Owners of medium and large gardens want the grass kept short without laying a boundary wire or putting up a base station. They need a lidar robot lawn mower: it works alone in rain and sun, goes home to charge, and is safe around feet and pets. One person must be able to carry it, clean it and renew its blades.

It uses our existing dock, 778 long, 490 wide and 309 mm high outside. The dock supplies 21 V at 3 A through two sprung contacts, 215 mm apart and 157 mm above the ground, which touch the mower's nose. The lidar is already chosen: 65 mm square base, four M3 on 48 x 36 mm, view 360 x 59 degrees.

We are a garden-appliance firm with assembly lines and an electronics partner. Our suppliers machine, forge, cast, press, extrude, mould and finish metals, plastics and rubber.

| Need | Target or limit |
|---|---|
| Volume | 60,000 a year |
| Room in the dock | at least 20 mm inside the dock's outline at each side and at the top |
| Mass | at most 14 kg |
| Lawn | 2,000 m2 within 24 h, charging included |
| Cut width | at least 180 mm |
| Cutting height | 35 to 60 mm, set by the machine |
| Slope | 40% |
| Supply | 18 V, 65 W average |
| Run per charge | 1.3 h |
| Carrying pull at the tail | 125 N |
| Push on the nose | 140 N |
| Water | IPX6 |
| Safety | IEC 60335-2-107; blades stop within 2 s of a lift or stop command |
| Service | blades changed without tools, battery with a screwdriver |
| Factory cost | at most 450 euros |

## Design

## What the lawn and the slope ask

A 220 mm cut at 0.59 m/s, with a fifth lost to overlap and turns, covers 0.22 x 0.59 x 0.8 x 3,600 = 374 m2/h. So 2,000 m2 takes 5.4 h of mowing. Four recharges of about 2 h bring it to 13.4 h.

I plan for 12.6 kg, or 124 N. On a 40% slope gravity takes 46 N, and rolling in grass about a tenth of the load, 11 N. On 205 mm wheels that is 57 x 0.1025 / 2 = 2.9 N m at each of two driven wheels.

At 65 W, 1.3 h needs 85 Wh. A pack of ten 18650 cells, 18 V and 5 Ah, holds 90 Wh.

## Two driven wheels, one disc

| Choice | Taken | Rejected, and why |
|---|---|---|
| Drive | two rear wheels that steer by speed difference, two casters | four driven wheels: two more 0.78 kg drives bring it to about 14 kg, with no reserve, and add cost |
| Blades | three swinging blades of 2.5 g on a disc | a rigid steel bar, 220 x 40 x 2: about 15 J at 2,200 rpm, against 0.55 J in one blade |
| Cutting height | cutter slides in a fixed hull | raising the whole hull: 124 N to lift instead of about 15 N |
| Touch sensing | moving lower nose | floating top shell: needs a 14 mm gap round the lidar and the stop key |

The casters trail 20 mm behind their swivels, which puts the wheelbase at 324 mm.

## Wheel drive on one line

Motor, gearbox, bearings and wheel share one axis, from 30 to 198 mm from the middle. A 30 W motor at 4,000 rpm gives 0.072 N m. Through 72:1 at about 70% efficiency that is 3.6 N m, against the 2.9 needed. The wheel turns at 55 rpm.

The wheel's middle overhangs the outer 6001 bearing by 24 mm, and the bearings are 12 mm apart. An estimated 37 N per wheel, tripled for a bump, puts 111 x 36 / 12 = 333 N on the outer bearing, which is light for its size.

At the 7 N m peak the shaft's tang, 8 mm across flats, sees about 16 x 7,000 / (3.14 x 8^3) = 70 MPa. The wheel end's flats press with about 44 MPa at their edges. Wet nylon would creep there, so a sintered steel hub with 12 splines is moulded into the rim.

## Raising the cutter without jamming it

The motor drives the disc directly and stands in a cup on two 8 mm rods. A Tr8x2 screw lifts the cup 8 mm from the rods' line. With 25 mm sleeves and friction of 0.3, a slide jams once the screw is 25 / 0.6 = 42 mm off that line, so a screw beside the spindle would be at the limit. As placed, lifting the cutter, taken as 1.5 kg with clippings stuck to it, needs some 40 N of the drive's 80 N.

The blade height runs from 30 to 70 mm. The guard rises with the disc and ends 6 mm below the blades. Its 9 mm slots at front and rear let grass in. A zinc fork holds each blade pin, and a thumb slides it back from below.

## Keeping a water jet out

One tub and one deck enclose the electronics. A 3 mm silicone cord in a 2.25 mm groove is squeezed by a quarter under 18 screws. Separate sealed boxes would need a gland for every lead between them.

Lip seals close the wheel shafts, a bellows the moving cup, and foam the battery hatch. The stop key, bumper and casters signal by magnets through closed walls, so they need no seals.

## Touch, lift and stop

The nose moves 14 mm on four posts against two springs. The front posts sit in V-shaped windows, so a push from the side also drives the nose back. The switches should trip within about 5.5 mm, which leaves 8.5 mm to stop in. From 0.25 m/s that takes 12.6 x 0.25^2 / (2 x 0.0085) = 46 N, but from full speed 260 N, which the tyres cannot give. The lidar must therefore slow the mower near obstacles.

Each caster stem drops 8 mm when the mower is lifted, and its magnet leaves a switch. Both must hang before the blades stop, as one alone hangs over every small dip. A lift at one front corner frees both, since the drive wheels carry 2 x 37 = 74 of the 124 N and stay down.

The stop key is 192 mm wide and swings on two arms; a plunger that wide could tip and jam when pressed at one end.

The lidar leans forward by 19 degrees to look at the lawn ahead. The lid behind it hides everything lower than about 16 degrees above its eye. Nothing else senses a child or pet behind the mower, so the controller brings the blades to a stand before the mower backs up, which costs some mowing time. It can still run into them, so a rear sensor has to be worked out; the model has none.

## Materials and tools at 60,000 a year

A 60,000 euro mould costs one euro a mower in the first year. The cost limit therefore favours moulded pieces that carry their own bosses and ribs over fabricated ones.

| Pieces | Material | Process | What it asks of the shape |
|---|---|---|---|
| Tub | PP-GF30 | injection moulding | 3.5 mm walls, side slides for the drive mounts |
| Deck, bumper frame | PC-ABS | injection moulding | draft and ribs |
| Top shell | PC-ABS, painted | injection moulding | stepped parting |
| Rear cover, tail panel, skirt, nose band, stop key | ASA, for sunlight | injection moulding | even walls |
| Bearing flange | PBT-GF30, which hardly swells | moulded, seats bored | stock in the seats |
| Wheel rim, caster fork, motor cup, disc | PA6-GF30 | injection moulding | ribs instead of thick walls |
| Tyre, bellows | EPDM | rubber moulding | the bellows strips off its core |
| Wheel shaft | stainless steel 303 | turning, milling | flats open to the side |
| Caster stem and axle | stainless steel 304 | cold heading | one collar or head each |
| Blade hub | aluminium A380 | die casting, broaching | through bore |
| Blades | stainless steel 420 | stamping, hardening, grinding | flat |

Motors, gearboxes, bearings, lip seals, O-rings, battery, lidar and computing module are bought.

## Leads and order of building

The lift and bump switches' leads run in combs on the tub's floor. The blade motor's lead has a free loop to a fork on the height tower. Deck leads are long enough to plug in with the deck held 150 mm above the tub.

Guide rods, battery socket and speaker go into the tub first, then the cutter's cup and motor, bellows, guard, wheel drives, casters and boards. The fitted deck closes the hull. Tail, wheels, stop key, lid and top shell follow, then bumper and battery. The blades come last, so nobody works round them.

The battery comes out below, behind six screws. Four of the deck's screws also hold the tail panel, so removing the tail loosens the seal. That stays open: the tail panel needs four screws and bosses of its own.

## Check against the brief

| Target | Verdict |
|---|---|
| Room in the dock | met: at 643 x 437 x 264 mm it stays 26 mm inside the outline at each side and 45 below the top |
| Dock contacts | the fins match in place, 215 mm apart and 157 high; their edges are only 1.9 mm high, so the tolerance in height has to be worked out |
| 60,000 a year | moulding suits it; cycle times and number of moulds to be worked out |
| Mass | not shown: 12.6 kg is planned, against 14; the pieces' masses have to be added up and the mower weighed |
| 2,000 m2 in 24 h | 13.4 h by calculation; to be tested |
| Cut width | met: 220 mm |
| Cutting height | met: 30 to 70 mm |
| Slope | torque met, 3.6 against 2.9 N m; grip open, as the tyres need a friction of about 0.66 nose uphill, and more when backing up, which is doubtful on wet grass: deeper lugs or more load on the drive wheels must be worked out, then tested |
| 18 V, 65 W | voltage met; draw to be tested |
| 1.3 h | not shown: 90 / 65 = 1.38 h if the draw holds, but the charge diode keeps the pack below its full 21 V, and aged to four fifths it gives 1.1 h; it needs 18650 cells of about 3.3 Ah instead of 2.5 |
| 125 N at the tail | the rear pair of screws takes 125 x 152 / 107 = 178 N, 0.7 MPa in each 10 mm thread; the skins are to be tested |
| 140 N on the nose | to be tested |
| IPX6 | to be tested |
| Safety, 2 s stop | missed by the caster switches when the mower is lifted at the tail or at one side, as a caster stays loaded; a tilt sensor that lets a 40% slope pass would also let the drive wheels hang 324 x 0.37 = 120 mm off the ground. Before release, either drive wheel leaving the ground must stop the blades too. For this a mount has to be worked out that lets each drive sink when its wheel hangs, and so trips a switch: its travel, its spring and its seal to the tub. Braking within 2 s, needless stops on rough ground and the standard are to be tested |
| Service | met: thumb catches, six hatch screws |
| 450 euros | not costed, which must be done before release; served by two drives, passive casters and moulded pieces |

The weak spots are grip on wet slopes, the lifts that the caster switches miss, the hidden ground behind the lidar, the run of an aged pack, and the caster stem's seat in its nylon fork, at about 50 MPa if one caster meets a kerb at full push. That seat, now 11 mm deep, must become wider, or deeper over a smaller wheel, as the wheel now turns only 2 mm below it. The model still has the fixed drive mounts, which cannot sense a lifted wheel.

design.py (build123d, millimetres) builds the pieces and their assembly, and ends with product, the parts list, where each made piece names the folder of its shop programs. Its other words: bodies: what moves as one, the first standing still; joins: how the copies of a body hold; joints: a tree, each at 0 in the pose drawn; stops: copies that meet at the end of a range; couples: gears, screws, belts and cables; rolls: how it runs on the floor; springs: their two ends; cables: drawn only; order: each copy with the way it comes from, and how far; show: about six seconds of the product at work; along: threaded on before the wire is fixed; slings: cloth or cord fast to two bodies; yearly: how many are made in a year; spec: the ratings, loads, sizes and flows of such a product; drives: what moves each axis; tools: tool points with their payload. Part 1 of 4:

FILE: design.py
"""Lidar robot lawn mower. X across, Y to the rear, Z up; the origin is on the floor under the rear axle."""
import functools
import math

from build123d import *


WALL, SHELL_WALL, TUB_WALL = 3, 3.2, 3.5
DRAFT, SLIGHT = 1, 0.7  # on walls; on ribs and in bores
SIDES = (1, -1)
BOSS_D, PILOT_D, CLEAR_D = 8.4, 2.9, 4.4  # for 3.9 thread-forming screws
SMALL_BOSS_D, SMALL_PILOT_D, SMALL_CLEAR_D = 6.4, 2.2, 3.3  # for 2.9 thread-forming screws
MAGNET_D, MAGNET_H, MAGNET_SEAT = 8, 3, 8.2
BOARD_T = 1.6

# Top shell. Rows: y, crown z, shoulder x and z, crease x and z, hem x.
SHELL_ROWS = [
    (-495, 160, 104, 155, 142, 125, 150),
    (-435, 190, 114, 186, 167, 140, 172),
    (-375, 214, 122, 209, 184, 150, 188),
    (-315, 231, 127, 225, 195, 158, 199),
    (-255, 241, 130, 234, 203, 162, 208),
    (-195, 247, 132, 239, 208, 164, 213),
    (-135, 250, 133, 242, 210, 163, 217),
    (-75, 251, 134, 244, 209, 160, 219),
    (-15, 251, 135, 245, 207, 158, 220),
    (45, 250, 135, 245, 203, 159, 216),
    (105, 247, 135, 243, 197, 160, 207),
]
HEM_Z, RIM_Z, WING_Z = 50, 160, 60
# Outlines are corners (x, y, radius), or (y, z, radius) seen from the side; symmetric ones list the +x half.
SHELL_NOSE = [(0, -488, 1500), (111, -484, 50), (232, -340, 0), (232, 120, 0)]
SHELL_TAIL = [(230, -300, 0), (230, -108, 0), (178, -96, 12), (160, -50, 150), (127, 90, 52), (0, 98, 900)]
SHELL_SIDE = [(-520, RIM_Z, 0), (-249, RIM_Z, 28), (-142, WING_Z, 24), (4, WING_Z, 13), (-140, 271, 0), (-520, 271, 0)]
SCOOP_TOP = [(96, -40, 5), (82, 42, 40), (0, 47, 700)]
SCOOP_FLOOR = [(84, -40, 5), (78, -2, 24), (0, 1, 700)]
SCOOP_Z = (238, 251)
COLLAR_Z = 225  # turned-down wall round the lid's window
SHELL_SCREWS = [(62, -467.5, 156), (170, -250, 182), (177, -140, 184), (138, -62, 218)]  # x, y, seat z
TAIL_SCREW = (66, 56, 232)  # shell to rear cover

# Lid, bright edge and stop key
LID_FRONT = [(0, -311.5, 1200), (58, -310, 24), (111, -200, 260)]
PANEL_PLAN = [(0, -285, 900), (55, -283, 20), (94, -195, 230), (85, -55, 0)]
LID_SEAT = Pos(0, -200, 240) * Rot(3.5, 0, 0) * Pos(0, 200, 0)
LID_RISE, LID_WALL, PANEL_T, GAP = 5, 2.5, 2, 0.6
LID_END, TRIM_T, TRIM_LEAN = -64, 2.4, 6
LID_OPENING = [(0, -273, 600), (46, -272, 12), (80, -195, 200), (76, -108, 10)]  # under the panel
FINGER_NOTCH = [(-112, 240, 0), (-106, 248.4, 0), (-70, 249.3, 0), (-66, 240, 0)]  # under both edges
HINGE_Y, HINGE_Z, HINGE_PIN, LID_OPEN = -296, 231, 3, 95  # it opens past upright and stays there
LUG_X, LUG_T, LUG_R, KNUCKLE_X, KNUCKLE_PAD = (34.5, 44.5), 3, 5.6, (36.5, 42.5), 160
LID_REST, CATCH_SUNK = (62, -92, 240), 1.5  # two pairs of sunk magnets hold the lid with 5 N
KEY_PLAN = [(96, -60, 2), (90, 0, 44), (0, 5, 500)]
KEY_TOP, KEY_CROWN, KEY_HEM = 264, 1150, 233
KEY_PIVOT, KEY_SWING = (-130, 228), 3.5  # y and z; the key swings on two arms under the lid and sinks by 6
KEY_ARM_X, KEY_ARM_T, KEY_STUB_D, KEY_STUB_END, KEY_SCREW = 80, 3.6, 5, 90, (88.5, -136.8, 230.5)
KEY_SEAT, KEY_MAGNET, KEY_TAB = (34, -32), (62, -32), (45, 12)
KEY_SOCKET_Z, KEY_SEAT_Z, KEY_POST_D = (212, 228), 236, 11.5
RAIN_DISH, RAIN_Y, RAIN_Z, RAIN_DEPTH = (24, 9, 4), 14, 241, 1.5  # open to the sky, in the scoop behind the key
RAIN_PIN_X, RAIN_PIN_LENGTH = 4, 16
WINDOW_PLAN = [LID_FRONT[0], (61.5, -310, 22), LID_FRONT[2], (96.3, -58, 0), (90.3, 0.3, 44), (0, 5.3, 500)]

# Lidar, leaning forward with the nose
LIDAR_TILT = 19
LIDAR_AT = Pos(0, -380, 212) * Rot(LIDAR_TILT, 0, 0)
DOME_R, RING_D, NECK_D = 21.5, 67, 45
RING_SEAT, RING_HOLE = 0.6, 56  # the ring comes off with the shell, clear of the lidar
LIDAR_W, LIDAR_BASE, LIDAR_TOP, LIDAR_HOLES = 65, -36, -8, (48, 36)
BRACKET_FEET = [(44, -392), (44, -346)]
LIDAR_SOCKET, PLUG_ELBOW, PLUG_TAIL = (33, 42, -22), 55, 30  # M12 x 1 socket: its thread's ends and height; the angled plug on it

# Bumper: black lip, grey skirt, textured band
BUMPER_PLAN = [(0, -508.5, 1200), (127, -503.5, 100), (205, -403, 190), (205, -150, 0)]
BAND_TOP_PLAN = [(0, -480, 1200), (111, -473, 48), (165, -376, 220), (188, -150, 0)]
LIP_Z, SKIRT_Z, BAND_Z, BAND_TOP = 55, 68, 107, 136.5
BUMPER_DRAFT, BUMPER_LEAN = 2, 11
SKIRT_HEM = [(-530, SKIRT_Z, 0), (-201, SKIRT_Z, 4), (-163, 89, 0)]
SKIRT_SIDE = SKIRT_HEM + [(-228, 151, 3), (-298, BAND_Z, 45), (-530, BAND_Z, 0)]
GROOVES, GROOVE_ANGLE, GROOVE_DEPTH = 12, 28, 1.4
GROOVE_FIRST, GROOVE_STEP = (-235, 135), (4.2, -4.5)
TUCK_Z, TUCK_DEPTH = (126, 143), 1.6  # the skirt's upper corner sinks, to slide clear under the wing
BUMPER_TRAVEL, BUMPER_SWING, PLATE_Z = 14, 1.5, 101  # it also swings about the middle of its rear guides
BAND_SCREWS = [(45, -478), (138, -445), (178, -345)]
BUMPER_GUIDES, GUIDE_SLOT, GUIDE_VEE = [(60, -428), (139, -236)], 8.5, (5.2, 5)  # the front windows widen by 5.2 a side within 5
BUMPER_SPRING, BUMPER_MAGNET = (139, -222, -192, 102.5), (84, -414)  # x, front y, rear y, z
BUMPER_STOP = (70, -408)  # half width and y of the frame's edge that meets the tub's stop rib

# Rear cover and tail panel. Rows about the axle: angle from the rear, radius in the middle, x of the flank.
TAIL_ROWS = [(-22, 140, 143), (-8, 136, 144), (6, 136, 146), (20, 143, 148), (34, 152, 148),
             (48, 153, 145), (62, 152, 141), (76, 137, 141), (90, 126, 141), (104, 123, 141), (118, 122, 141)]
ARCH_R, ARCH_X, ARCH_TIP_Y, TAIL_WALL = 119, 188, -38, 2.7
SEAM_Z, TAIL_HEM_Z = 183.5, 72
LOUVRES, LOUVRE_PITCH, LOUVRE_Y = 21, 9.4, (88, 119)
STRIP_X, STRIP_Z, STRIP_T = 139, (167, 179), 2.2
STRIP_SCREWS, STRIP_SEAT_Y = (-85, 0, 85), 115
GUARD_NOTCH = [(110, 60, 0), (99, 107, 10)]
FLARE_W, FLARE_RISE = 9, 1.6  # lip round the notch
SIGNS, SIGN_PITCH, SIGN_Z = 8, 18.6, 143

# Drive wheels
AXLE_Z, WHEEL_R, TYRE_R, RIM_R, COVER_R = 102.5, 102.5, 88, 82, 78.5
WHEEL_X, TYRE_W, LUGS = 173, 42, 12
WHEEL_PHASE, SPOKE_PHASE = 3, 11
HUB_X, JOURNAL_D, HUB_FLATS = (162, 176), 12, 8
SPLINES, SPLINE_R, HUB_COLLAR, HUB_BOSS_D = 12, (10, 11.5), (24.6, 2.5), 28.6  # steel hub, moulded into the rim
HOOKS, HOOK_R, COVER_HEM = 4, 60, 184

# Wheel drive cartridge, along X
MOUNT_ROOT, MOUNT_X, MOUNT_BORE, MOUNT_HOLES, FLANGE_T = 117.6, 130, 53.5, 27, 4
GEARBOX_PCD, GEAR_RATIO = 44, 72
BEARING_X, SEAL_X = (133, 145), 153
SHAFT_X = (118, 190)

# Casters
CASTER_X, CASTER_Y, CASTER_R, CASTER_W, TRAIL = 119, -344, 43, 46, 20
FORK_TOP, CASTER_DROP, SLEEVE_TOP, SLEEVE_SCREW, STEM_D = 99, 8, 122, 19, 10

# Tub and deck
TUB_PLAN = [(92, -454, 34), (143, -366, 70), (152, -280, 200), (152, -128, 25), (120, -100, 15), (120, 106, 26)]
SEAL_Z, FLOOR_Z, SUMP_Z, SUMP_Y = 153, 108, 58, -50
DECK_Z, TAB_Z = SEAL_Z + WALL, SEAL_Z + WALL + 0.4
CORD_D, CORD_LINE, GROOVE_W, GROOVE_H = 3, -2, 3.8, 2.25
LUGS_FRONT = [(28, -463), (125.5, -415.5), (156.5, -325), (161, -215), (154, -119), (129, -47), (129, 62)]
LUGS_REAR = [(122, 103), (40.5, 115)]  # these hold the tail panel too
TUB_RIBS, TUB_RIB_PITCH = 15, 13.5
BROW_PLAN = [(0, -483, 1200), (113, -476, 50), (168, -378, 220), (186, -225, 0)]
BROW_Z = 138
SHELF_Z, SHELF_PROUD, SHELF_ENDS = (148, 152), 2.6, (52, -330)  # under each fin and on round the corner; from x, to y
FIN_HORNS = [[(83.6, -491, 0.6), (83.6, -479.5, 0), (62, -480, 0), (66, -487, 2)], [(133.6, -458, 0.6), (139, -454, 1.5), (140, -444, 0), (126, -447.5, 0)]]
DECK_PLAN = [(0, -484.5, 1400), (111, -480, 50), (174, -384, 290), (195, -262, 60), (198, -108, 12), (147, -104, 10), (147, 112, 26), (0, 124, 700)]
DOME_PLAN, DOME_Z, DOME_DRAFT = [(56, -291.8, 14), (115, -235, 60), (115, 72, 25)], 224, 1.5
REAR_WELL = (138.5, 45, 204)  # rear cover to deck
FIN_PLAN = [(84, -490, 1), (131, -484, 9), (133, -457, 1), (98, -412, 6), (59, -423, 6), (84, -466, 6)]
FIN_T, FIN_HOLE, FIN_STUDS = 1.9, 4, [(74, -433), (90, -424)]  # M4 clinch studs
FIN_SEAL = (7.8, 1.15)  # seat of an O-ring 4 x 1.5
STUD_LENGTH, TERMINAL_Z = 18, SEAL_Z - 5  # the terminal lies between two nuts, so no plastic carries its contact pressure
COMB_Y, WIRE_X, WIRE_Z = (-215, -135), (96, 103, 110), 143  # charge, bump and lift wires
LIDAR_GROMMET, GROMMET_HOLE = (0, -306), 16  # the lead's inner plug passes the hole
SPEAKER_D, SPEAKER_H, SPEAKER_Z, SPEAKER_EAR, EAR_T = 36, 9, SUMP_Z + TUB_WALL + 2, 15.6, 2
SPEAKER_AT, VENT_AT, ANTENNA_AT = (0, -3), (-92, 40), (86, -200)

# Control panel under the lid
PANEL_BOARD, PANEL_Y, PANEL_Z = (120, 112), -208, 211.4
PANEL_SCREWS = [(54, -258), (54, -158), (54, -208)]
LCD_AT, LCD_SIZE = (0, -238), (60, 36)
DIAL_AT, DIAL_D = (0, -182), 36
ENCODER_BODY, ENCODER_BUSH, DIAL_SEAL = 6.8, (7, 7), (10.8, 1.15)  # EC11: height; M7 x 0.75 bush and its length; seat of an O-ring 7 x 1.5
KEYS_AT = [(36, -194), (36, -170)]

# Battery and boards
BAY_PLAN, BAY_Y, BAY_TOP, BAY_KEY = (99.6, 43.6), 60, 136, 45.2  # a rib at one end keys the pack
SOCKET_AT, SOCKET_Z, SOCKET_NOSE, SOCKET_EAR = (-28, 64), 146, (16, 8), 13  # the pack plugs in as it is pushed home
HATCH_SCREWS = [(0, 27), (64, 42), (64, 78), (0, 93)]
DRIVE_BOARD, DRIVE_Y, DRIVE_Z = (150, 138), -15, 147
DRIVE_SCREWS = [(42, 48), (66, -77)]
COMPUTER_BOARD, COMPUTER_Y, COMPUTER_Z = (96, 110), -335, 119
COMPUTER_SCREWS = [(41, -383), (41, -287)]
DRIVE_SOCKETS = {  # x, y and the height at which the lead leaves its plug
    "battery": (6, 44, 15), "blade": (-36, -75, 13), "left wheel": (67, -8, 10), "right wheel": (-67, -8, 10), "height": (-4, -78, 6),
    "charge": (-67, 44, 10), "computer": (48, -77, 7), "panel": (22, -78, 6), "speaker": (68, 44, 6),
    "left lift": (70, -42, 6), "right lift": (-70, -42, 6), "left bump": (70, -53, 6), "right bump": (-70, -64, 6), "home": (70, -64, 6),
}
COMPUTER_SOCKETS = {"lidar": (-22, -312, 7), "drive": (16, -288, 7)}
PANEL_SOCKETS = {"drive": (28, -156), "rain": (-28, -156), "left stop": (56, -183), "right stop": (-56, -183)}  # the deck's sensors share the panel's lead
HALL_REACH, HALL_PEG, HALL_PILOT = 19, 10, 8.5  # sensor and peg, from a Hall board's screw; depth of its hole
# A Hall switch is on with its magnet nearer than 7, and off beyond 10.4, or 8 to the side
BUMP_STAND, STOP_STAND, HOME_STAND, BUMP_LEAD, BUMP_SKEW, LIFT_Z = 2, 3.7, 3, 2.5, 50, 141.5

# Cutter; heights are above the blade's underside
SPINDLE_Y, CUT_Z, CUT_RANGE = -175, 50, (30, 70)
BLADE, BLADE_HOLE, BLADE_EYE, BLADE_PIVOT_R, DISC_R = (35, 18, 0.61), 8, 5.7, 84, 95
DISC_Z, DISC_SCREW_R, HUB_Z = 1.2, 16, 7
GUARD_Z, GUARD_R, CUP_Z, CUP_D, CUP_TOP, MOTOR_PCD = 19, 118, 29, 68, 114, 38
ROD_AT, ROD_D, ROD_Z, SCREW_Y, LEAD = (40, 42), 8, (111, 195), 50, 2  # the screw lifts almost in line with the rods
COMB_Z, COMB_PITCH, COMB_GAP, COMB_SPAN = -6, 7.5, 9, 67.5  # the guard ends below the blades; front and rear, slots let grass in but no finger
WELL_D, RING_SCREW_R, BELLOWS_T = 76, 66, 1.2
BEAD_R, BEAD, BEAD_GROOVE = (29.8, 58.5), (2.2, 2.4), (3.6, 1.6)  # each lip of the bellows has a bead, squeezed by 0.8 in a groove; width and height
SPACER = (4.3, 6, 8)  # steel sleeves take the motor screws' load off the plastic: bore, outside, length
TOWER_PLAN, TOWER_Z = [(68, -221, 22), (68, -92, 22)], (123, 190)
TOWER_SCREWS = [(78, -200), (78, -118)]
HOME_AT, HOME_RISE, LEAD_FORK = (44, -186), 2.5, (-65, -185, 187)
HEIGHT_MOTOR_HOLES = [(9, -9), (9, 24)]


def tan(degrees):
    return math.tan(math.radians(degrees))


def polar(r, degrees):
    return r * math.cos(math.radians(degrees)), r * math.sin(math.radians(degrees))


def both(half):
    """A symmetric outline, or pattern of places, from its +x half."""
    return list(half) + [(-c[0], *c[1:]) for c in half[::-1] if c[0]]


def oblong(w, length, r=0, x=0, y=0):
    return [(x + i * w / 2, y + j * length / 2, r) for i, j in ((-1, -1), (1, -1), (1, 1), (-1, 1))]


def outline(corners, z=0, inset=0, shift=0):
    """A closed wire of lines and arcs through corners (x, y, radius), set in by inset and shifted along Y."""
    if sum(a[0] * b[1] - a[1] * b[0] for a, b in zip(corners, corners[1:] + corners[:1])) < 0:
        corners = corners[::-1]
    points, runs = [Vector(c[0], c[1] + shift, z) for c in corners], []
    for k, p in enumerate(points):
        a, b = (p - points[k - 1]).normalized(), (points[(k + 1) % len(points)] - p).normalized()
        turn = math.atan2(a.cross(b).Z, a.dot(b))
        p += Vector(-a.Y - b.Y, a.X + b.X) * (inset / (1 + a.dot(b)))
        r = max(corners[k][2] - inset * math.copysign(1, turn), 0.3) if corners[k][2] else 0
        reach, rise = r * math.tan(abs(turn) / 2), r / math.cos(turn / 2) - r
        runs.append((p - a * reach, p + (b - a).normalized() * rise, p + b * reach) if r else (p,))
    edges = []
    for run, ahead in zip(runs, runs[1:] + runs[:1]):
        edges += [Edge.make_three_point_arc(*run)] if len(run) > 1 else []
        edges += [Edge.make_line(run[-1], ahead[0])] if (run[-1] - ahead[0]).length > 1e-6 else []
    return Wire(edges)


def drafted(corners, z0, z1, inset=0, draft=DRAFT, at=None, lean=0):
    """An outline extruded from z0 to z1, narrowing toward z1. It has its size at z0, or at the height given."""
    at, way = z0 if at is None else at, math.copysign(1, z1 - z0)
    return Solid.make_loft([outline(corners, z, inset + (z - at) * way * tan(draft), (z - at) * tan(lean)) for z in (z0, z1)], True)


def prism(corners, z0, z1, inset=0):
    return Solid.extrude(Face(outline(corners, z0, inset)), (0, 0, z1 - z0))


def across(corners, x0=-260, x1=260):
    """A side outline (y, z, radius) extruded along X."""
    return Plane.YZ * prism(corners, x0, x1)


def lengthwise(corners, y0, y1, inset=0, draft=0, at=None):
    """An outline (x, z, radius) extruded along Y, narrowing toward y1."""
    return Plane.XZ * drafted(corners, -y0, -y1, inset, draft, None if at is None else -at)


def turned(profile, x=0, y=0):
    """A profile (r, z), with a radius at a corner where wanted, revolved about Z."""
    return Pos(x, y) * Solid.revolve(Plane.XZ * Face(outline([(*p, 0)[:3] for p in profile])), 360, Axis.Z)


def post(x, y, z0, z1, d, draft=DRAFT):
    """A round post, d across at its tip z1 and thicker toward its root z0."""
    return turned([(0, z0), (d / 2 + abs(z1 - z0) * tan(draft), z0), (d / 2, z1), (0, z1)], x, y)


def bore(x, y, mouth, floor, d, lead=0.4, draft=SLIGHT):
    """A hole with a lead-in chamfer, d across at its floor; one deeper than a wall has draft."""
    depth = abs(floor - mouth)
    way, r = math.copysign(1, floor - mouth), d / 2 + (depth > WALL) * depth * tan(draft)
    return turned([(0, mouth - way * 0.1), (r + lead + 0.1, mouth - way * 0.1), (r, mouth + way * lead), (d / 2, floor), (0, floor)], x, y)


def rib(a, b, z0, z1, t=2, draft=SLIGHT):
    """A rib from a to b, t thick at its root z0."""
    length, angle = math.dist(a, b), math.degrees(math.atan2(b[1] - a[1], b[0] - a[0]))
    return Pos(*a) * Rot(0, 0, angle) * drafted(oblong(length, t, 0, length / 2), z0, z1, 0, draft)


def groove(r, width, z0, z1, x=0, y=0):
    return turned([(r - width / 2, z0), (r + width / 2, z0), (r + width / 2, z1), (r - width / 2, z1)], x, y)


def mirrored(shape):
    return [shape, shape.mirror(Plane.YZ)]


def around(shape, count, first=0):
    return [Rot(0, 0, first + 360 * k / count) * shape for k in range(count)]


def cut(shapes):
    add(shapes, mode=Mode.SUBTRACT)


def keep(shape):
    add(shape, mode=Mode.INTERSECT)


def fair(points):
    """A fair curve guided by points."""
    return Edge.make_bspline(points, [0] * 3 + list(range(len(points) - 2)) + [len(points) - 3] * 3, 3)


def set_in(net, wall, square_to):
    """Sections of guide points moved inward by a wall, each in its own plane."""
    out = []
    for i, row in enumerate(net):
        before, after, moved = net[max(i - 1, 0)], net[min(i + 1, len(net) - 1)], []
        for j, p in enumerate(row):
            side = sum(((b - a).normalized() for a, b in zip(row[max(j - 1, 0):j + 1], row[max(j - 1, 0) + 1:j + 2])), Vector())
            flat, true = side.cross(square_to[i]).normalized(), side.cross(after[j] - before[j]).normalized()
            moved.append(p - flat * (wall / abs(flat.dot(true))))
        out.append(moved)
    return out


@functools.cache
def shell_body(wall=0):
    """The top shell's skin as a solid, or what lies a wall inside it."""
    net = []
    for y, crown, xs, zs, xk, zk, hem in SHELL_ROWS:
        dx, dz = xk - xs, zk - zs
        half = [(f * xs, crown - (crown - zs) * f * f) for f in (0, 0.42, 0.8, 1)]
        half += [(xs + f * dx - 0.22 * f * (1 - f) * dz, zs + f * dz + 0.22 * f * (1 - f) * dx) for f in (0.2, 0.55, 0.88)]
        half += [(xk + f * (hem - xk), zk + f * (HEM_Z - zk)) for f in (0, 0.13, 0.55, 1)]
        net.append([Vector(x, y, z) for x, z in both(half[::-1])[::-1]])
    rows = [[Vector(p.X, p.Y, HEM_Z - wall) if k in (0, len(row) - 1) else p for k, p in enumerate(row)] for row in set_in(net, wall, [Vector(0, 1, 0)] * len(net))]
    return Solid.make_loft([Wire([fair(row), Edge.make_line(row[-1], row[0])]) for row in rows])


@functools.cache
def tail_body(wall=0):
    """The hump behind the axle with both wheel arches, or what lies a wall inside it."""
    net, hubs, turns = [], [], []
    for angle, r, flank in TAIL_ROWS:
        rise, spoke = r - ARCH_R, Vector(0, *polar(1, angle))
        half = [(0, r), (50, r - 0.03 * rise), (flank - 46, r - 0.09 * rise), (flank - 17, r - 0.2 * rise), (flank - 4, r - 0.58 * rise),
                (flank + 5, r - 0.95 * rise), (flank + 24, ARCH_R + 0.4), (ARCH_X + 8 + wall, ARCH_R - 0.5)]
        net.append([Vector(x, 0, AXLE_Z) + spoke * h for x, h in both(half[::-1])[::-1]])
        hubs.append(spoke * (50 + wall))
        turns.append(Vector(0, *polar(-1, angle + 90)))
    wires = []
    for row, hub in zip(set_in(net, wall, turns), hubs):
        wires.append(Wire([fair(row), *Wire.make_polygon([row[-1], row[-1] - hub, row[0] - hub, row[0]], False).edges()]))
    return Solid.make_loft(wires)


def bumper_body(inset, z0, z1):
    return drafted(both(BUMPER_PLAN), z0, z1, inset, BUMPER_DRAFT, SKIRT_Z, BUMPER_LEAN)


def hall_seat(place, z0):
    """Boss and peg that carry a Hall board; place is the board's, z0 the root below it."""
    peg = turned([(0, z0), (2.2 - z0 * tan(SLIGHT), z0), (2.2, 0), (1.2, 0), (1.2, 2), (0.9, 2.4), (0, 2.4)], -HALL_PEG, 0)
    return [place * post(0, 0, z0, 0, SMALL_BOSS_D), place * peg]


def hall_pilot(place):
    return place * bore(0, 0, 0, -HALL_PILOT, SMALL_PILOT_D)


def hall_cap(place, stand, end=HALL_PILOT + 2):
    """The boss goes on behind the wall, so that the screw has its length."""
    return place * post(0, 0, -stand - 1, -end, SMALL_BOSS_D)


def hall_place(x, y, z, turn, flip=False):
    """Where a Hall board lies if its sensor, on the underside, is over x, y."""
    return Pos(x, y, z) * Rot(0, 0, turn) * Rot(180 * flip, 0, 0) * Pos(HALL_REACH, 0, 0)


LIFT_HALLS = [hall_place(s * CASTER_X, CASTER_Y, LIFT_Z, 90) for s in SIDES]
BUMP_HALLS = [hall_place(s * BUMPER_MAGNET[0], BUMPER_MAGNET[1] - BUMP_LEAD, FLOOR_Z + TUB_WALL + BUMP_STAND, 90 - s * BUMP_SKEW) for s in SIDES]
STOP_HALLS = [hall_place(s * KEY_MAGNET[0], KEY_MAGNET[1], DOME_Z - WALL - STOP_STAND, -90, True) for s in SIDES]
HOME_HALL = hall_place(*HOME_AT, TOWER_Z[1] + HOME_STAND, 90)


# ---------------------------------------------------------------- top shell, lid and stop key

def ring_column(d, rise):
    """An upright column that meets the sloping seat of the lidar's ring in a circle."""
    return Pos(0, 0, rise) * Solid.extrude(LIDAR_AT * Pos(0, 0, RING_SEAT) * Face(Wire.make_circle(d / 2)), (0, 0, -10 - rise))


def make_top_shell():
    window = both(WINDOW_PLAN)
    scoop = Solid.make_loft([outline(both(SCOOP_FLOOR), SCOOP_Z[0]), outline(both(SCOOP_TOP), SCOOP_Z[1])], True)
    seats = both(SHELL_SCREWS + [TAIL_SCREW])
    with BuildPart() as inside:  # collar, scoop and screw bosses
        add(drafted(window, 256, COLLAR_Z, -GAP - 2.2, SLIGHT, at=COLLAR_Z))
        add(Pos(0, 0, -3.3) * scoop)
        add([post(x, y, z + 40, z, BOSS_D, SLIGHT) for x, y, z in seats])
        keep(shell_body(WALL / 2))
    with BuildPart() as shell:
        add(shell_body())
        keep(across(SHELL_SIDE) + drafted(both(SHELL_TAIL), 186, 275, at=225))
        keep(drafted(both(SHELL_NOSE), 40, 280, at=RIM_Z))
        cut(shell_body(SHELL_WALL))
        add(inside.part)
        cut(scoop)
        cut(drafted(window, 270, 215, -GAP, SLIGHT, at=COLLAR_Z))
        cut([drafted(oblong(KEY_TAB[1] + 2, 14, 0, s * KEY_TAB[0], 4), 220, KEY_HEM + 2.5, 0, 2) for s in SIDES])
        cut(drafted(oblong(*RAIN_DISH, 0, RAIN_Y), 255, 225, -GAP, SLIGHT, at=232))
        add(ring_column(RING_D - 0.6, 0) - shell_body(WALL / 2))
        cut(ring_column(RING_HOLE, 10))
        depth = shell_body(SHELL_WALL + 0.3)
        cut([bore(x, y, z, z + 24, PILOT_D - 0.2) & depth for x, y, z in seats])
    return shell.part


def lid_bevel(inset=0, foot=-2.5):
    """The lid's edge: upright at the shell, then leaning in."""
    plan = both(LID_FRONT + [(94, -30, 0)])
    return LID_SEAT * Solid.make_loft([outline(plan, z, inset + step) for z, step in ((foot, (foot + 2.5) * tan(6)), (1.5, 4 * tan(6)), (22, 13))], True)


def lid_end(y0, y1):
    lean = 30 * tan(TRIM_LEAN)
    return across([(y0 + lean, 220, 0), (y1 + lean, 220, 0), (y1 - lean, 280, 0), (y0 - lean, 280, 0)])


def lid_lug(x):
    """A hinge eye in a deep rib, whose front end lies against the deck when the lid is open."""
    web = 13
    reach = DOME_PLAN[0][1] + (HINGE_Z - web - DECK_Z) * tan(DOME_DRAFT) - HINGE_Y
    along, up = polar(1, LID_OPEN)
    corners = [(-web - 0.2, 10, 0), (25, 14, 0), (25, -LUG_R, 0), (0, -LUG_R, 0), (-web, -(reach + web * along) / up, 0)]
    return across([(HINGE_Y + y, HINGE_Z + z, r) for y, z, r in corners]) & drafted(oblong(LUG_T, 60, 0, x, HINGE_Y), 247, 222, 0, SLIGHT, at=HINGE_Z)


def lid_frame_body():
    panel, opening, low = both(PANEL_PLAN), both(LID_OPENING), HINGE_Z - LUG_R
    with BuildPart() as under:  # ledge, stiffening wall, hinge lugs and magnet posts
        add(drafted(panel, 270, 222, -2.5, at=245))
        cut(shell_body(-LID_RISE + PANEL_T + 0.15 + 2))
        add(drafted(opening, 260, 220, -2.4, SLIGHT, at=245) & across([(-300, low, 0), (-240, low, 0), (-100, 245, 0), (-100, 270, 0), (-300, 270, 0)]))
        add([lid_lug(s * x) for x in LUG_X for s in SIDES])
        add([post(x, y, 260, z, 11.5) for x, y, z in both([LID_REST])])
        keep(shell_body(-LID_RISE + 1))
    with BuildPart() as frame:
        add(lid_bevel())
        keep(shell_body(-LID_RISE))
        cut(lid_bevel(LID_WALL, -6) & shell_body(-LID_RISE + LID_WALL))
        add(under.part)
        keep(lid_end(-340, LID_END))
        cut(drafted(panel, 275, 230, 0, 3, at=248) - shell_body(-LID_RISE + PANEL_T + 0.15))
        cut(drafted(opening, 275, 220, 0, SLIGHT, at=245))
        cut(mirrored(across(FINGER_NOTCH, 91.8, 110)))
        cut([bore(x, y, z, z + CATCH_SUNK + MAGNET_H, MAGNET_SEAT, 0.3) for x, y, z in both([LID_REST])])
        cut([post(x, y, z, z + 10.5, 6.4) for x, y, z in both([LID_REST])])
    return frame.part


def hinge_holes(d, x0, x1):
    return [Pos(0, HINGE_Y, HINGE_Z) * Rot(0, s * 90, 0) * post(0, 0, x1, x0, d, 0) for s in SIDES]


def make_lid_frame():
    with BuildPart() as frame:
        add(lid_frame_body())
        cut(hinge_holes(HINGE_PIN + 0.25, LUG_X[0] - LUG_T, 80))
    return frame.part


def make_lid_panel():
    with BuildPart() as panel:
        add(drafted(both(PANEL_PLAN), 275, 230, 0.7, at=248))
        keep(shell_body(-LID_RISE))
        cut(shell_body(-LID_RISE + PANEL_T))
        keep(lid_end(-340, LID_END))
    return panel.part


def make_lid_trim():
    with BuildPart() as trim:
        add(lid_bevel())
        keep(lid_end(LID_END, LID_END + TRIM_T))
        keep(shell_body(-LID_RISE - 0.3))
    return trim.part


def key_body(inset=0):
    wires = [outline(both(KEY_PLAN), z, inset + step) for z, step in ((KEY_HEM - inset, 0), (247, 0.4), (KEY_TOP - 6 - inset / 2, 2.4), (KEY_TOP + 2, 10.4 + inset / 2))]
    crown = Solid.make_cylinder(KEY_CROWN - inset, 100, Plane((0, -80, KEY_TOP - KEY_CROWN), (1, 0, 0), (0, 1, 0)))
    return Solid.make_loft(wires, True) & crown


KEY_FOOT = DOME_Z + (KEY_MAGNET[1] + KEY_POST_D / 2 - KEY_PIVOT[0]) * tan(KEY_SWING)  # the magnets' posts stop the key on the deck


def key_arm():
    """An arm with the stub axle on which the key swings."""
    (y, z), front, r = KEY_PIVOT, KEY_PLAN[0][1] + 1.5, KEY_STUB_D / 2
    side = across([(y, z, 0), (y + 10, z, 0), (front - 4, KEY_HEM, 0), (front, KEY_HEM, 0), (front, KEY_HEM + 10, 0), (y + 9, z + 7, 0), (y, z + r - 0.3, 0)])
    inner = KEY_ARM_X - KEY_ARM_T / 2 - 1
    stub = turned([(0, inner - 0.2), (r, inner), (r, KEY_STUB_END - 0.2), (0, KEY_STUB_END)])
    return (side & rib((KEY_ARM_X, y - 2), (KEY_ARM_X, front + 2), z - 1, KEY_HEM + 11, KEY_ARM_T)) + Pos(0, y, z) * Rot(0, 90, 0) * stub


def make_stop_key():
    with BuildPart() as key:
        add(key_body())
        cut(key_body(LID_WALL))
        posts = [post(x, y, KEY_TOP + 1, KEY_SEAT_Z, 7.8, SLIGHT) for x, y in both([KEY_SEAT])]
        posts += [post(x, y, KEY_TOP + 1, KEY_FOOT, KEY_POST_D, SLIGHT) for x, y in both([KEY_MAGNET])]
        add([p & key_body(1).fuse(prism(oblong(150, 30, 0, 0, KEY_SEAT[1]), DOME_Z, 240)) for p in posts])
        add([post(x, y, KEY_SEAT_Z + 1, KEY_SEAT_Z - 4, 5.6) for x, y in both([KEY_SEAT])] + mirrored(key_arm()))  # spring spigots and arms
        add([drafted(oblong(KEY_TAB[1], 6.6, 1, s * KEY_TAB[0], 4.8), KEY_HEM, KEY_HEM + 2.5) for s in SIDES])  # hook under the shell
        cut([post(x, y, KEY_SEAT_Z - 5, KEY_TOP - 5, 2.8, SLIGHT) for x, y in both([KEY_SEAT])])
        cut([post(x, y, DOME_Z, KEY_TOP - 5, 6.4, SLIGHT) for x, y in both([KEY_MAGNET])])
        cut([bore(x, y, KEY_FOOT, KEY_FOOT + MAGNET_H, MAGNET_SEAT, 0.3) for x, y in both([KEY_MAGNET])])
    return key.part


def make_lidar_ring():
    neck, spigot, r = NECK_D / 2 + 1, RING_HOLE / 2 - 0.2, RING_D / 2
    with BuildPart() as ring:
        with BuildSketch(Plane.XZ):
            Polygon((neck + 1.6, -0.9), (spigot - 0.6, -0.9), (spigot, RING_SEAT), (r, RING_SEAT), (r - 0.1, 3), (r - 1.2, 3.8), (neck + 0.7, 4.4), (neck, 3.8), align=None)
        revolve(axis=Axis.Z)
    return ring.part


# ---------------------------------------------------------------- bumper

def below(edge, drop=0):
    """All that lies under a line of corners seen from the side."""
    return across([(y, z - drop, r) for y, z, r in edge] + [(-140, edge[-1][1] - drop + 12, 0), (-140, 30, 0), (edge[0][0], 30, 0)])


def vee_window(x, y):
    """The springs seat a post in its point; a push from the side rides the bumper back along a flank, which trips the switches too."""
    (side, depth), r = GUIDE_VEE, GUIDE_SLOT / 2
    angle = math.atan2(side, depth)
    half = [(0, r / math.sin(angle)), (side + r, r * math.tan(angle / 2) - depth), (side + r, -BUMPER_TRAVEL - r - 1)]
    return [(x + dx, y + dy, r - 0.1) for dx, dy in both(half)]


def make_bumper_frame():
    x, front, rear, z = BUMPER_SPRING
    room = both([(128.5, -140, 0), (128.5, -256, 6), (152, -280, 20), (152, -388, 20), (112, BUMPER_STOP[1], 20)])
    run = BUMPER_TRAVEL + 1
    slots = [vee_window(*post_) for post_ in both(BUMPER_GUIDES[:1])]
    slots += [oblong(GUIDE_SLOT, GUIDE_SLOT + run, GUIDE_SLOT / 2 - 0.01, gx, gy - run / 2) for gx, gy in both(BUMPER_GUIDES[1:])]
    # Each spring is caught in its trough, 1.5 longer than fitted, until the tub's blade comes through the slit.
    troughs = [oblong(9, rear + 1.5 - front, 0.5, s * x, (front + rear + 1.5) / 2) for s in SIDES]
    slits = [oblong(5.6, run + 30, 1, s * x, rear + (30 - run) / 2) for s in SIDES]
    with BuildPart() as frame:
        add(drafted(both(BUMPER_PLAN), 100, LIP_Z - 5, 0, 1.5, at=SKIRT_Z) & below(SKIRT_HEM))
        add(bumper_body(WALL + 0.3, SKIRT_Z - 2, PLATE_Z + WALL))  # carrier behind the skirt
        cut(drafted(both(BUMPER_PLAN), 40, 100, WALL + 0.3, at=SKIRT_Z) & below(SKIRT_HEM, WALL))
        cut(bumper_body(2 * WALL + 0.3, 45, PLATE_Z))
        keep(across([(-530, LIP_Z, 0), (-198, LIP_Z, 4), (-160, 76, 0), (-190, 115, 0), (-530, 115, 0)]))
        cut(drafted(room, 115, PLATE_Z - 4, 0, 1))
        cut([drafted(oblong(17, 2 * run + 12, 7, p.position.X, p.position.Y), 115, PLATE_Z - 4, 0, 1, at=PLATE_Z) for p in BUMP_HALLS])  # room for the bosses under the bump switches
        add([drafted(s, PLATE_Z + 1, FLOOR_Z - 0.3, -2.4) for s in slots])  # guides, spring troughs and magnet seats
        add([drafted(t, PLATE_Z + 1, z - 4.3 - 2.5, -2.5) for t in troughs])
        add([post(mx, my, PLATE_Z + 1, FLOOR_Z - 1, 11.5) for mx, my in both([BUMPER_MAGNET])])
        cut([drafted(s, PLATE_Z - 1, FLOOR_Z, 0, SLIGHT, at=FLOOR_Z) for s in slots])
        cut([drafted(t, FLOOR_Z, z - 4.3, 0, SLIGHT, at=z) for t in troughs] + [drafted(s, FLOOR_Z, z - 8, 0, SLIGHT, at=z) for s in slits])
        cut([bore(mx, my, FLOOR_Z - 1, FLOOR_Z - 1 - MAGNET_H, MAGNET_SEAT, 0.3) for mx, my in both([BUMPER_MAGNET])])
        cut([bore(sx, sy, PLATE_Z, BAND_Z, CLEAR_D) for sx, sy in both(BAND_SCREWS)])
        cut([bore(sx, sy, PLATE_Z, BAND_Z, 9) for sx, sy, _ in both(SHELL_SCREWS[:2])])  # a driver reaches the shell's screws
    return frame.part


def skirt_body():
    tuck = [(TUCK_Z[0], 0.1, 0), (TUCK_Z[1], -TUCK_DEPTH, 0), (RIM_Z, -TUCK_DEPTH, 0), (RIM_Z, 0.1, 0)]
    with BuildPart() as skirt:
        add(bumper_body(0, 60, 155))
        keep(across(SKIRT_SIDE))
        cut(bumper_body(WALL, 50, PLATE_Z + WALL))
        cut(bumper_body(WALL, 50, 160) & across([(-312, 40, 0), (-130, 40, 0), (-130, 170, 0), (-310, 170, 0)]))
        cut(mirrored(flank_place() * across(tuck, -280, -190)))
        cut(drafted(both([(172, -250, 0), (168, -385, 150), (118, -469, 50), (0, -472, 900)]), 120, 90, 0, 1))  # ledge under the band
        cut([bore(x, y, PLATE_Z + WALL, BAND_Z + 1, CLEAR_D) for x, y in both(BAND_SCREWS)])
        cut([post(x, y, BAND_Z + 1, PLATE_Z, 9) for x, y, _ in both(SHELL_SCREWS[:1])])
    return skirt.part


def flank_place():
    """The flat flank of the skirt: local x is Y, local y runs up it, and z out of it."""
    return Pos(BUMPER_PLAN[-1][0], 0, SKIRT_Z) * Rot(0, -BUMPER_DRAFT, 0) * Pos(0, 0, -SKIRT_Z) * Plane.YZ.location


def make_bumper_skirt():
    grooves = []
    for k in range(GROOVES):
        y, z = (a + k * b for a, b in zip(GROOVE_FIRST, GROOVE_STEP))
        length = (z - SKIRT_Z - 6.5) / math.sin(math.radians(GROOVE_ANGLE))
        ends = [Wire.make_polygon([(-0.3 + w, 0.3, h), (-length - w, 0.3, h), (-length - w, 0.3 - b, h), (-3 + 4 * w, 0.3 - b, h)]) for w, b, h in ((0, 0.9, -GROOVE_DEPTH), (0.6, 4.6, 0.2))]
        grooves.append(flank_place() * Pos(y, z) * Rot(0, 0, GROOVE_ANGLE) * Solid.make_loft([ends[0], Pos(0, 0.4) * ends[1]], True))
    with BuildPart() as skirt:
        add(skirt_body())
        cut([g for groove in grooves for g in mirrored(groove)])
    return skirt.part


def band_cone(inset, past=0):
    rise, foot = BAND_TOP - BAND_Z, BAND_Z - SKIRT_Z
    wires = [outline(both(BUMPER_PLAN), BAND_Z - past, inset + WALL + 0.4 + foot * tan(BUMPER_DRAFT) - past * 0.7, foot * tan(BUMPER_LEAN)),
             outline(both(BAND_TOP_PLAN), BAND_Z + rise + past, inset + past * 0.7)]
    return Solid.make_loft(wires, True)


def make_nose_band():
    def ramp(drop):
        return across([(-297 + drop * 1.6, BAND_Z, 0), (-228, 150 - drop, 0), (-130, 150, 0), (-130, 100, 0), (-297 + drop * 1.6 - 11, 100, 0)])
    with BuildPart() as band:
        add(band_cone(0))
        add(bumper_body(WALL + 0.35, BAND_Z - 0.5, BAND_TOP + 0.5) & ramp(0))
        keep(prism(oblong(500, 500, 0, 0, -390), BAND_Z, BAND_TOP))
        cut([band_cone(3.3, 1), ramp(3)])
        add([post(x, y, BAND_TOP, BAND_Z, BOSS_D, SLIGHT) & band_cone(1.6, 0.5) for x, y in both(BAND_SCREWS)])
        cut([bore(x, y, BAND_Z, BAND_TOP - 4, PILOT_D - 0.3) & band_cone(3.6, 1) for x, y in both(BAND_SCREWS)])
    return band.part


# ---------------------------------------------------------------- rear cover and tail

def make_rear_cover():
    plan = both([(119, 30, 12), (119, ARCH_TIP_Y, 3), (ARCH_X, ARCH_TIP_Y, 16), (ARCH_X, 150, 0)])
    slots = [(k - (LOUVRES - 2) / 2) * LOUVRE_PITCH for k in range(LOUVRES - 1)]
    fins = [(k - (LOUVRES - 1) / 2) * LOUVRE_PITCH for k in range(LOUVRES)]
    y0, y1 = LOUVRE_Y
    tx, ty, tz = TAIL_SCREW
    with BuildPart() as collar:
        add(drafted(both(SHELL_TAIL), 205, 255, 2, at=235))
        cut(drafted(both(SHELL_TAIL), 260, 200, 4.3, SLIGHT, at=235))
        keep(across([(8, 200, 0), (120, 200, 0), (120, 260, 0), (14, 260, 0)]))
        keep(shell_body(SHELL_WALL + 0.4))
    with BuildPart() as louvres:
        add([drafted(oblong(3.4, y1 - y0 + 4, 1, x, (y0 + y1) / 2), 185, 245, 0, SLIGHT, at=215) for x in fins])
        keep(tail_body(-2.5))
    with BuildPart() as cover:
        add(tail_body())
        add([collar.part, louvres.part])
        cut(tail_body(TAIL_WALL))
        keep(drafted(plan, SEAM_Z + 0.15, 260, at=200))
        cut([drafted(oblong(3.6, y1 - y0 - 9, 1.2, x, (y0 + y1) / 2 + 4), 228, 186, 0, SLIGHT, at=210) for x in slots])
        add([post(s * tx, ty, tz + 6, tz - WALL, 14) & tail_body(1) for s in SIDES])  # screw seats
        add([post(x, y, 235, z, BOSS_D, SLIGHT) & tail_body(1.3) for x, y, z in both([REAR_WELL])])
        cut([post(s * tx, ty, 250, tz, 10) for s in SIDES] + [bore(s * tx, ty, tz - WALL, tz + 1, CLEAR_D) for s in SIDES])
        cut([bore(x, y, z, z + 14, PILOT_D) & tail_body(TAIL_WALL + 0.4) for x, y, z in both([REAR_WELL])])
    return cover.part


def strip_outline():
    return both([(STRIP_X - 8, STRIP_Z[0], 3), (STRIP_X, STRIP_Z[1], 2)])


def along_y(shape, x, z):
    """A feature drawn along Z, laid along Y at x, z."""
    return Pos(x, 0, z) * Rot(-90, 0, 0) * shape


def notch_flare():
    """A lip that rises from the skin toward the edge of the notch round the tub's ribs."""
    (top_x, top_z, _), foot, skin = GUARD_NOTCH[1], (GUARD_NOTCH[0][0] - 3, TAIL_HEM_Z), tail_body()
    lean = math.degrees(math.atan2(foot[0] - top_x, top_z - foot[1]))
    r = GUARD_NOTCH[1][2]
    centre = Vector(top_x - r * tan((90 - lean) / 2), top_z - r)
    half = [(Vector(f * centre.X, top_z), 90) for f in (0, 0.3, 0.6, 0.85)] + [(centre + Vector(*polar(r, a)), a) for a in (90, 70, 50, 30, lean)]
    half += [(Vector(foot[0] - run * tan(lean), foot[1] + run), lean) for run in (16, 6, -6)]
    wires = []
    for edge, angle in [(Vector(-p.X, p.Y), 180 - a) for p, a in half[:0:-1]] + half:
        corners = []
        for out, rise in ((-1, FLARE_RISE), (4, FLARE_RISE), (FLARE_W + 2, -0.5), (-1, -1.5)):
            x, z, _ = edge + Vector(*polar(out, angle))
            y = max(p.Y for p, _ in skin.find_intersection_points(Axis((x, 0, z), (0, 1, 0))))
            corners.append((x, y + rise, z))
        wires.append(Wire.make_polygon(corners))
    return Solid.make_loft(wires, True)

def make_tail_panel():
    face = both([(ARCH_X, SEAM_Z - 0.15, 0), (ARCH_X, TAIL_HEM_Z, 5), (GUARD_NOTCH[0][0] - 3, TAIL_HEM_Z, 4), GUARD_NOTCH[1]])
    z = sum(STRIP_Z) / 2
    with BuildPart() as inside:  # slotted tabs and the strip's wells
        add([lengthwise(oblong(18, WALL, 0, x, TAB_Z + WALL / 2), 140, y - 6, 0, SLIGHT, at=y + 2) for x, y in both(LUGS_REAR)])
        add([along_y(post(0, 0, 140, STRIP_SEAT_Y - 2.4, 11.6), x, z) for x in STRIP_SCREWS])
        add(lengthwise(strip_outline(), 145, 90, -2.4, SLIGHT, at=125) - tail_body(STRIP_T + TAIL_WALL))
        keep(tail_body(1.3))
    with BuildPart() as panel:
        add(tail_body())
        cut(tail_body(TAIL_WALL))
        add(notch_flare())
        keep(lengthwise(face, 60, 150, 0, SLIGHT, at=115))
        add(inside.part)
        cut([prism(oblong(CLEAR_D, 20, 2.19, x, y - 10 + CLEAR_D / 2), TAB_Z - 1, TAB_Z + WALL + 1) for x, y in both(LUGS_REAR)])
        cut(lengthwise(strip_outline(), 145, 90, -0.45, SLIGHT, at=125) - tail_body(STRIP_T))
        cut([along_y(post(0, 0, 145, STRIP_SEAT_Y, 7.2), x, z) for x in STRIP_SCREWS])
        cut([along_y(bore(0, 0, STRIP_SEAT_Y - 2.4, STRIP_SEAT_Y + 0.5, SMALL_CLEAR_D), x, z) for x in STRIP_SCREWS])
        signs = [lengthwise(oblong(15.5, 22, 3, (k - (SIGNS - 1) / 2) * SIGN_PITCH, SIGN_Z), 145, 120, 0, 2, at=134) for k in range(SIGNS)]
        cut(Compound(signs) - tail_body(0.6))
    return panel.part


def make_tail_strip():
    z = sum(STRIP_Z) / 2
    with BuildPart() as strip:
        add(lengthwise(strip_outline(), 95, 145, 0, SLIGHT, at=125))
        keep(tail_body(-0.3))
        cut(tail_body(STRIP_T - 0.3))
        add([along_y(post(0, 0, 140, STRIP_SEAT_Y, SMALL_BOSS_D, SLIGHT), x, z) & tail_body(1.3) for x in STRIP_SCREWS])
        cut([along_y(bore(0, 0, STRIP_SEAT_Y, 135, SMALL_PILOT_D - 0.3), x, z) & tail_body(STRIP_T) for x in STRIP_SCREWS])
    return strip.part


def make_charge_fin():
    with BuildPart() as fin:
        with BuildSketch():
            add(Face(outline(FIN_PLAN)))
            with Locations(*FIN_STUDS):
                Circle(FIN_HOLE / 2, mode=Mode.SUBTRACT)
        extrude(amount=FIN_T)
    return fin.part


# ---------------------------------------------------------------- drive wheel; local z is the distance from the mower's middle

def double_d(d, flats, z0, z1):
    return post(0, 0, z0, z1, d, 0) & prism(oblong(flats, d + 2), min(z0, z1) - 1, max(z0, z1) + 1)


def hub_splines():
    (root, tip), pitch = SPLINE_R, 360 / SPLINES
    return [(*polar(r, pitch * (k + f)), 0.4) for k in range(SPLINES) for r, f in ((root, -0.3), (tip, -0.2), (tip, 0.2), (root, 0.3))]


def hub_bore(z0, z1):
    return double_d(JOURNAL_D + 0.1, HUB_FLATS + 0.1, z0, z1)


def hub_blank():
    return prism(hub_splines(), *HUB_X) + post(0, 0, HUB_X[0], HUB_X[0] + HUB_COLLAR[1], HUB_COLLAR[0], 0)


def make_wheel_hub():
    with BuildPart() as hub:  # the nut clamps it on the shaft's shoulder, steel on steel
        add(hub_blank())
        cut(hub_bore(HUB_X[0] - 1, HUB_X[1] + 1))
    return hub.part


def rim_body():
    inner, outer, web = WHEEL_X - TYRE_W / 2 + 2, WHEEL_X + TYRE_W / 2 - 3, HUB_X[1] - WALL
    with BuildPart() as rim:
        with BuildSketch(Plane.XZ):
            Polygon((0, web), (RIM_R - 4.2, web), (RIM_R - 3.9, inner), (RIM_R - 0.4, inner), (RIM_R, WHEEL_X),
                    (RIM_R - 0.4, outer), (RIM_R - 2.9, outer), (RIM_R - 3.2, HUB_X[1]), (0, HUB_X[1]), align=None)
        revolve(axis=Axis.Z)
        add(post(0, 0, web + 1, HUB_X[0], HUB_BOSS_D))
        add(around(rib((7, 0), (RIM_R - 2, 0), web + 1, HUB_X[0] + 0.5, 2.8), 12, 15))
        add([turned([(r - 1.5, web + 1), (r + 1.5, web + 1), (r + 1.2, inner + 1), (r - 1.2, inner + 1)]) for r in (34, 68)])
        add(around(rib((COVER_R - 6, 0), (RIM_R - 2, 0), web + 1, COVER_HEM, 2.2), 2 * HOOKS, 22.5))  # the cover's hem sits on these
        cut(around(prism(oblong(5, 10.6, 0.5, HOOK_R - 1.4), web - 1, HUB_X[1] + 1), HOOKS))
    return rim.part


def make_wheel_rim():
    with BuildPart() as rim:
        add(rim_body())
        cut(hub_blank())
    return rim.part


def make_tyre():
    inner, outer = WHEEL_X - TYRE_W / 2, WHEEL_X + TYRE_W / 2

    def lug(end):
        return drafted([(TYRE_R - 2, -5.6, 0), (WHEEL_R, -2.6, 1), (WHEEL_R, 2.6, 1), (TYRE_R - 2, 5.6, 0)], WHEEL_X, end)
    with BuildPart() as tyre:
        with BuildSketch(Plane.XZ):
            Polygon((RIM_R - 2.9, inner), (TYRE_R - 0.5, inner), (TYRE_R, WHEEL_X), (TYRE_R - 0.5, outer), (RIM_R - 2.9, outer), (RIM_R - 2.9, outer - 3),
                    (RIM_R - 0.4, outer - 3), (RIM_R, WHEEL_X), (RIM_R - 0.4, inner + 2), (RIM_R - 2.9, inner + 2), align=None)
        revolve(axis=Axis.Z)
        pitch = 360 / LUGS
        add(around(lug(outer), LUGS) + around(lug(outer - 9), LUGS, pitch / 2) + around(lug(inner), LUGS, pitch / 4) + around(lug(inner + 9), LUGS, -pitch / 4))
    return tyre.part


COVER_FACE = WHEEL_X + TYRE_W / 2 + 4
COVER_POCKET = [(11, 8, 1), (41, -4.5, 0), (45, -3, 0), (70.5, -13, 2.5), (70.5, 20.5, 9), (41, 31, 1)]
HOOK_TIP = HUB_X[1] - WALL - 3.2
COVER_FACET = [(69.3, -9, 0), (69.3, 19.6, 8), (44, 28.6, 0)]


def cover_body():
    def dish(inset, foot):
        return turned([(0, foot), (COVER_R - inset, foot), (COVER_R - 0.3 - inset, COVER_FACE - 7 - inset * 0.8, 1),
                       (COVER_R - 11, COVER_FACE - 2 - inset, 25), (12, COVER_FACE - inset), (0, COVER_FACE - inset)])
    pocket, floor = COVER_POCKET, COVER_FACE - 8
    with BuildPart() as cover:
        add(dish(0, COVER_HEM))
        cut(dish(2, HUB_X[1]))
        add([p & dish(1, HUB_X[1]) for p in around(drafted(pocket, COVER_FACE + 1, floor - 2, -2, 6, at=floor), 6, SPOKE_PHASE)])
        add([p & dish(1, HUB_X[1] - 20) for p in around(drafted(oblong(2.6, 10, 0, HOOK_R + 0.4), COVER_FACE, HOOK_TIP, 0, SLIGHT, at=HUB_X[1]), HOOKS)])  # hooks
        cut(around(Plane.XZ * prism([(HOOK_R + 0.4, HOOK_TIP - 0.3, 0), (HOOK_R + 3, HOOK_TIP - 0.3, 0), (HOOK_R + 3, HOOK_TIP + 4.4, 0)], -6, 6), HOOKS))
        cut(around(drafted(pocket, COVER_FACE + 1, floor, 0, 6, at=floor), 6, SPOKE_PHASE))
        facet = drafted(COVER_FACET, floor - 1, floor + 1.6, 0, 8, at=floor)
        flutes = [Pos(*COVER_FACET[0][:2]) * Rot(0, 0, 124) * drafted(oblong(70, 1.3, 0, 22, -2.4 * k), floor + 2, floor + 0.8, 0, 10) for k in range(1, 5)]
        add(around(facet.cut(*flutes), 6, SPOKE_PHASE))
        cut(turned([(10.6, COVER_FACE - 0.6), (11.2, COVER_FACE - 0.6), (11.3, COVER_FACE + 1), (10.5, COVER_FACE + 1)]))
    return cover.part


def hook_notch():
    catch = HUB_X[1] - WALL - 0.05
    return Plane.XZ * prism([(HOOK_R + 0.95, catch, 0), (HOOK_R + 3, catch, 0), (HOOK_R + 3, catch + 10.8, 0), (HOOK_R + 0.95, catch + 9, 0)], -7, 7)


def make_wheel_cover():
    with BuildPart() as cover:
        add(cover_body())
        cut(around(hook_notch(), HOOKS))
    return cover.part


# ---------------------------------------------------------------- sealed chassis

def on_axle(side):
    """Place of a piece whose local z is the distance from the middle along the rear axle."""
    return Pos(0, 0, AXLE_Z) * Rot(0, side * 90, 0)


def square(half):
    return [(i * half, j * half) for i in SIDES for j in SIDES]


RING_SCREWS = [(x, SPINDLE_Y + y) for x, y in (polar(RING_SCREW_R, 30 + 60 * k) for k in range(6))]
SLEEVE_SCREWS = [(s * CASTER_X, CASTER_Y + k * SLEEVE_SCREW) for s in SIDES for k in SIDES]
RODS = both([(ROD_AT[0], SPINDLE_Y + ROD_AT[1])])
SOCKET_SCREWS = [(SOCKET_AT[0] + s * SOCKET_EAR, SOCKET_AT[1]) for s in SIDES]
LUG_Z, EAR_Z = SEAL_Z - 14, SPEAKER_Z + SPEAKER_H - EAR_T
SPEAKER_SCREWS = [(SPEAKER_AT[0] + s * SPEAKER_EAR, SPEAKER_AT[1] + s * SPEAKER_EAR) for s in SIDES]


def tub_hollow(inset):
    """Shallow tray over the cutter and the sump behind it."""
    sump = both([(TUB_PLAN[-1][0], SUMP_Y, 14), TUB_PLAN[-1]])
    with BuildPart() as hollow:
        for plan, z in ((both(TUB_PLAN), FLOOR_Z), (sump, SUMP_Z)):
            pan = drafted(plan, SEAL_Z + inset, z + inset, inset, at=SEAL_Z)
            add(pan.fillet(5 - inset, pan.edges().group_by(Axis.Z)[0]))
    return hollow.part


def wire_comb(y):
    """A rib with a slot for each bundle of wires, which it pinches."""
    slots = [drafted(oblong(w, 6, 0, x, y), WIRE_Z + 9, WIRE_Z - 1.5, 0, SLIGHT, at=WIRE_Z) for x, w in zip(WIRE_X, (2.3, 3.1, 3.1))]
    return rib((WIRE_X[0] - 5, y), (WIRE_X[-1] + 5, y), FLOOR_Z + TUB_WALL - 1, WIRE_Z + 7, 2.8).cut(*slots)
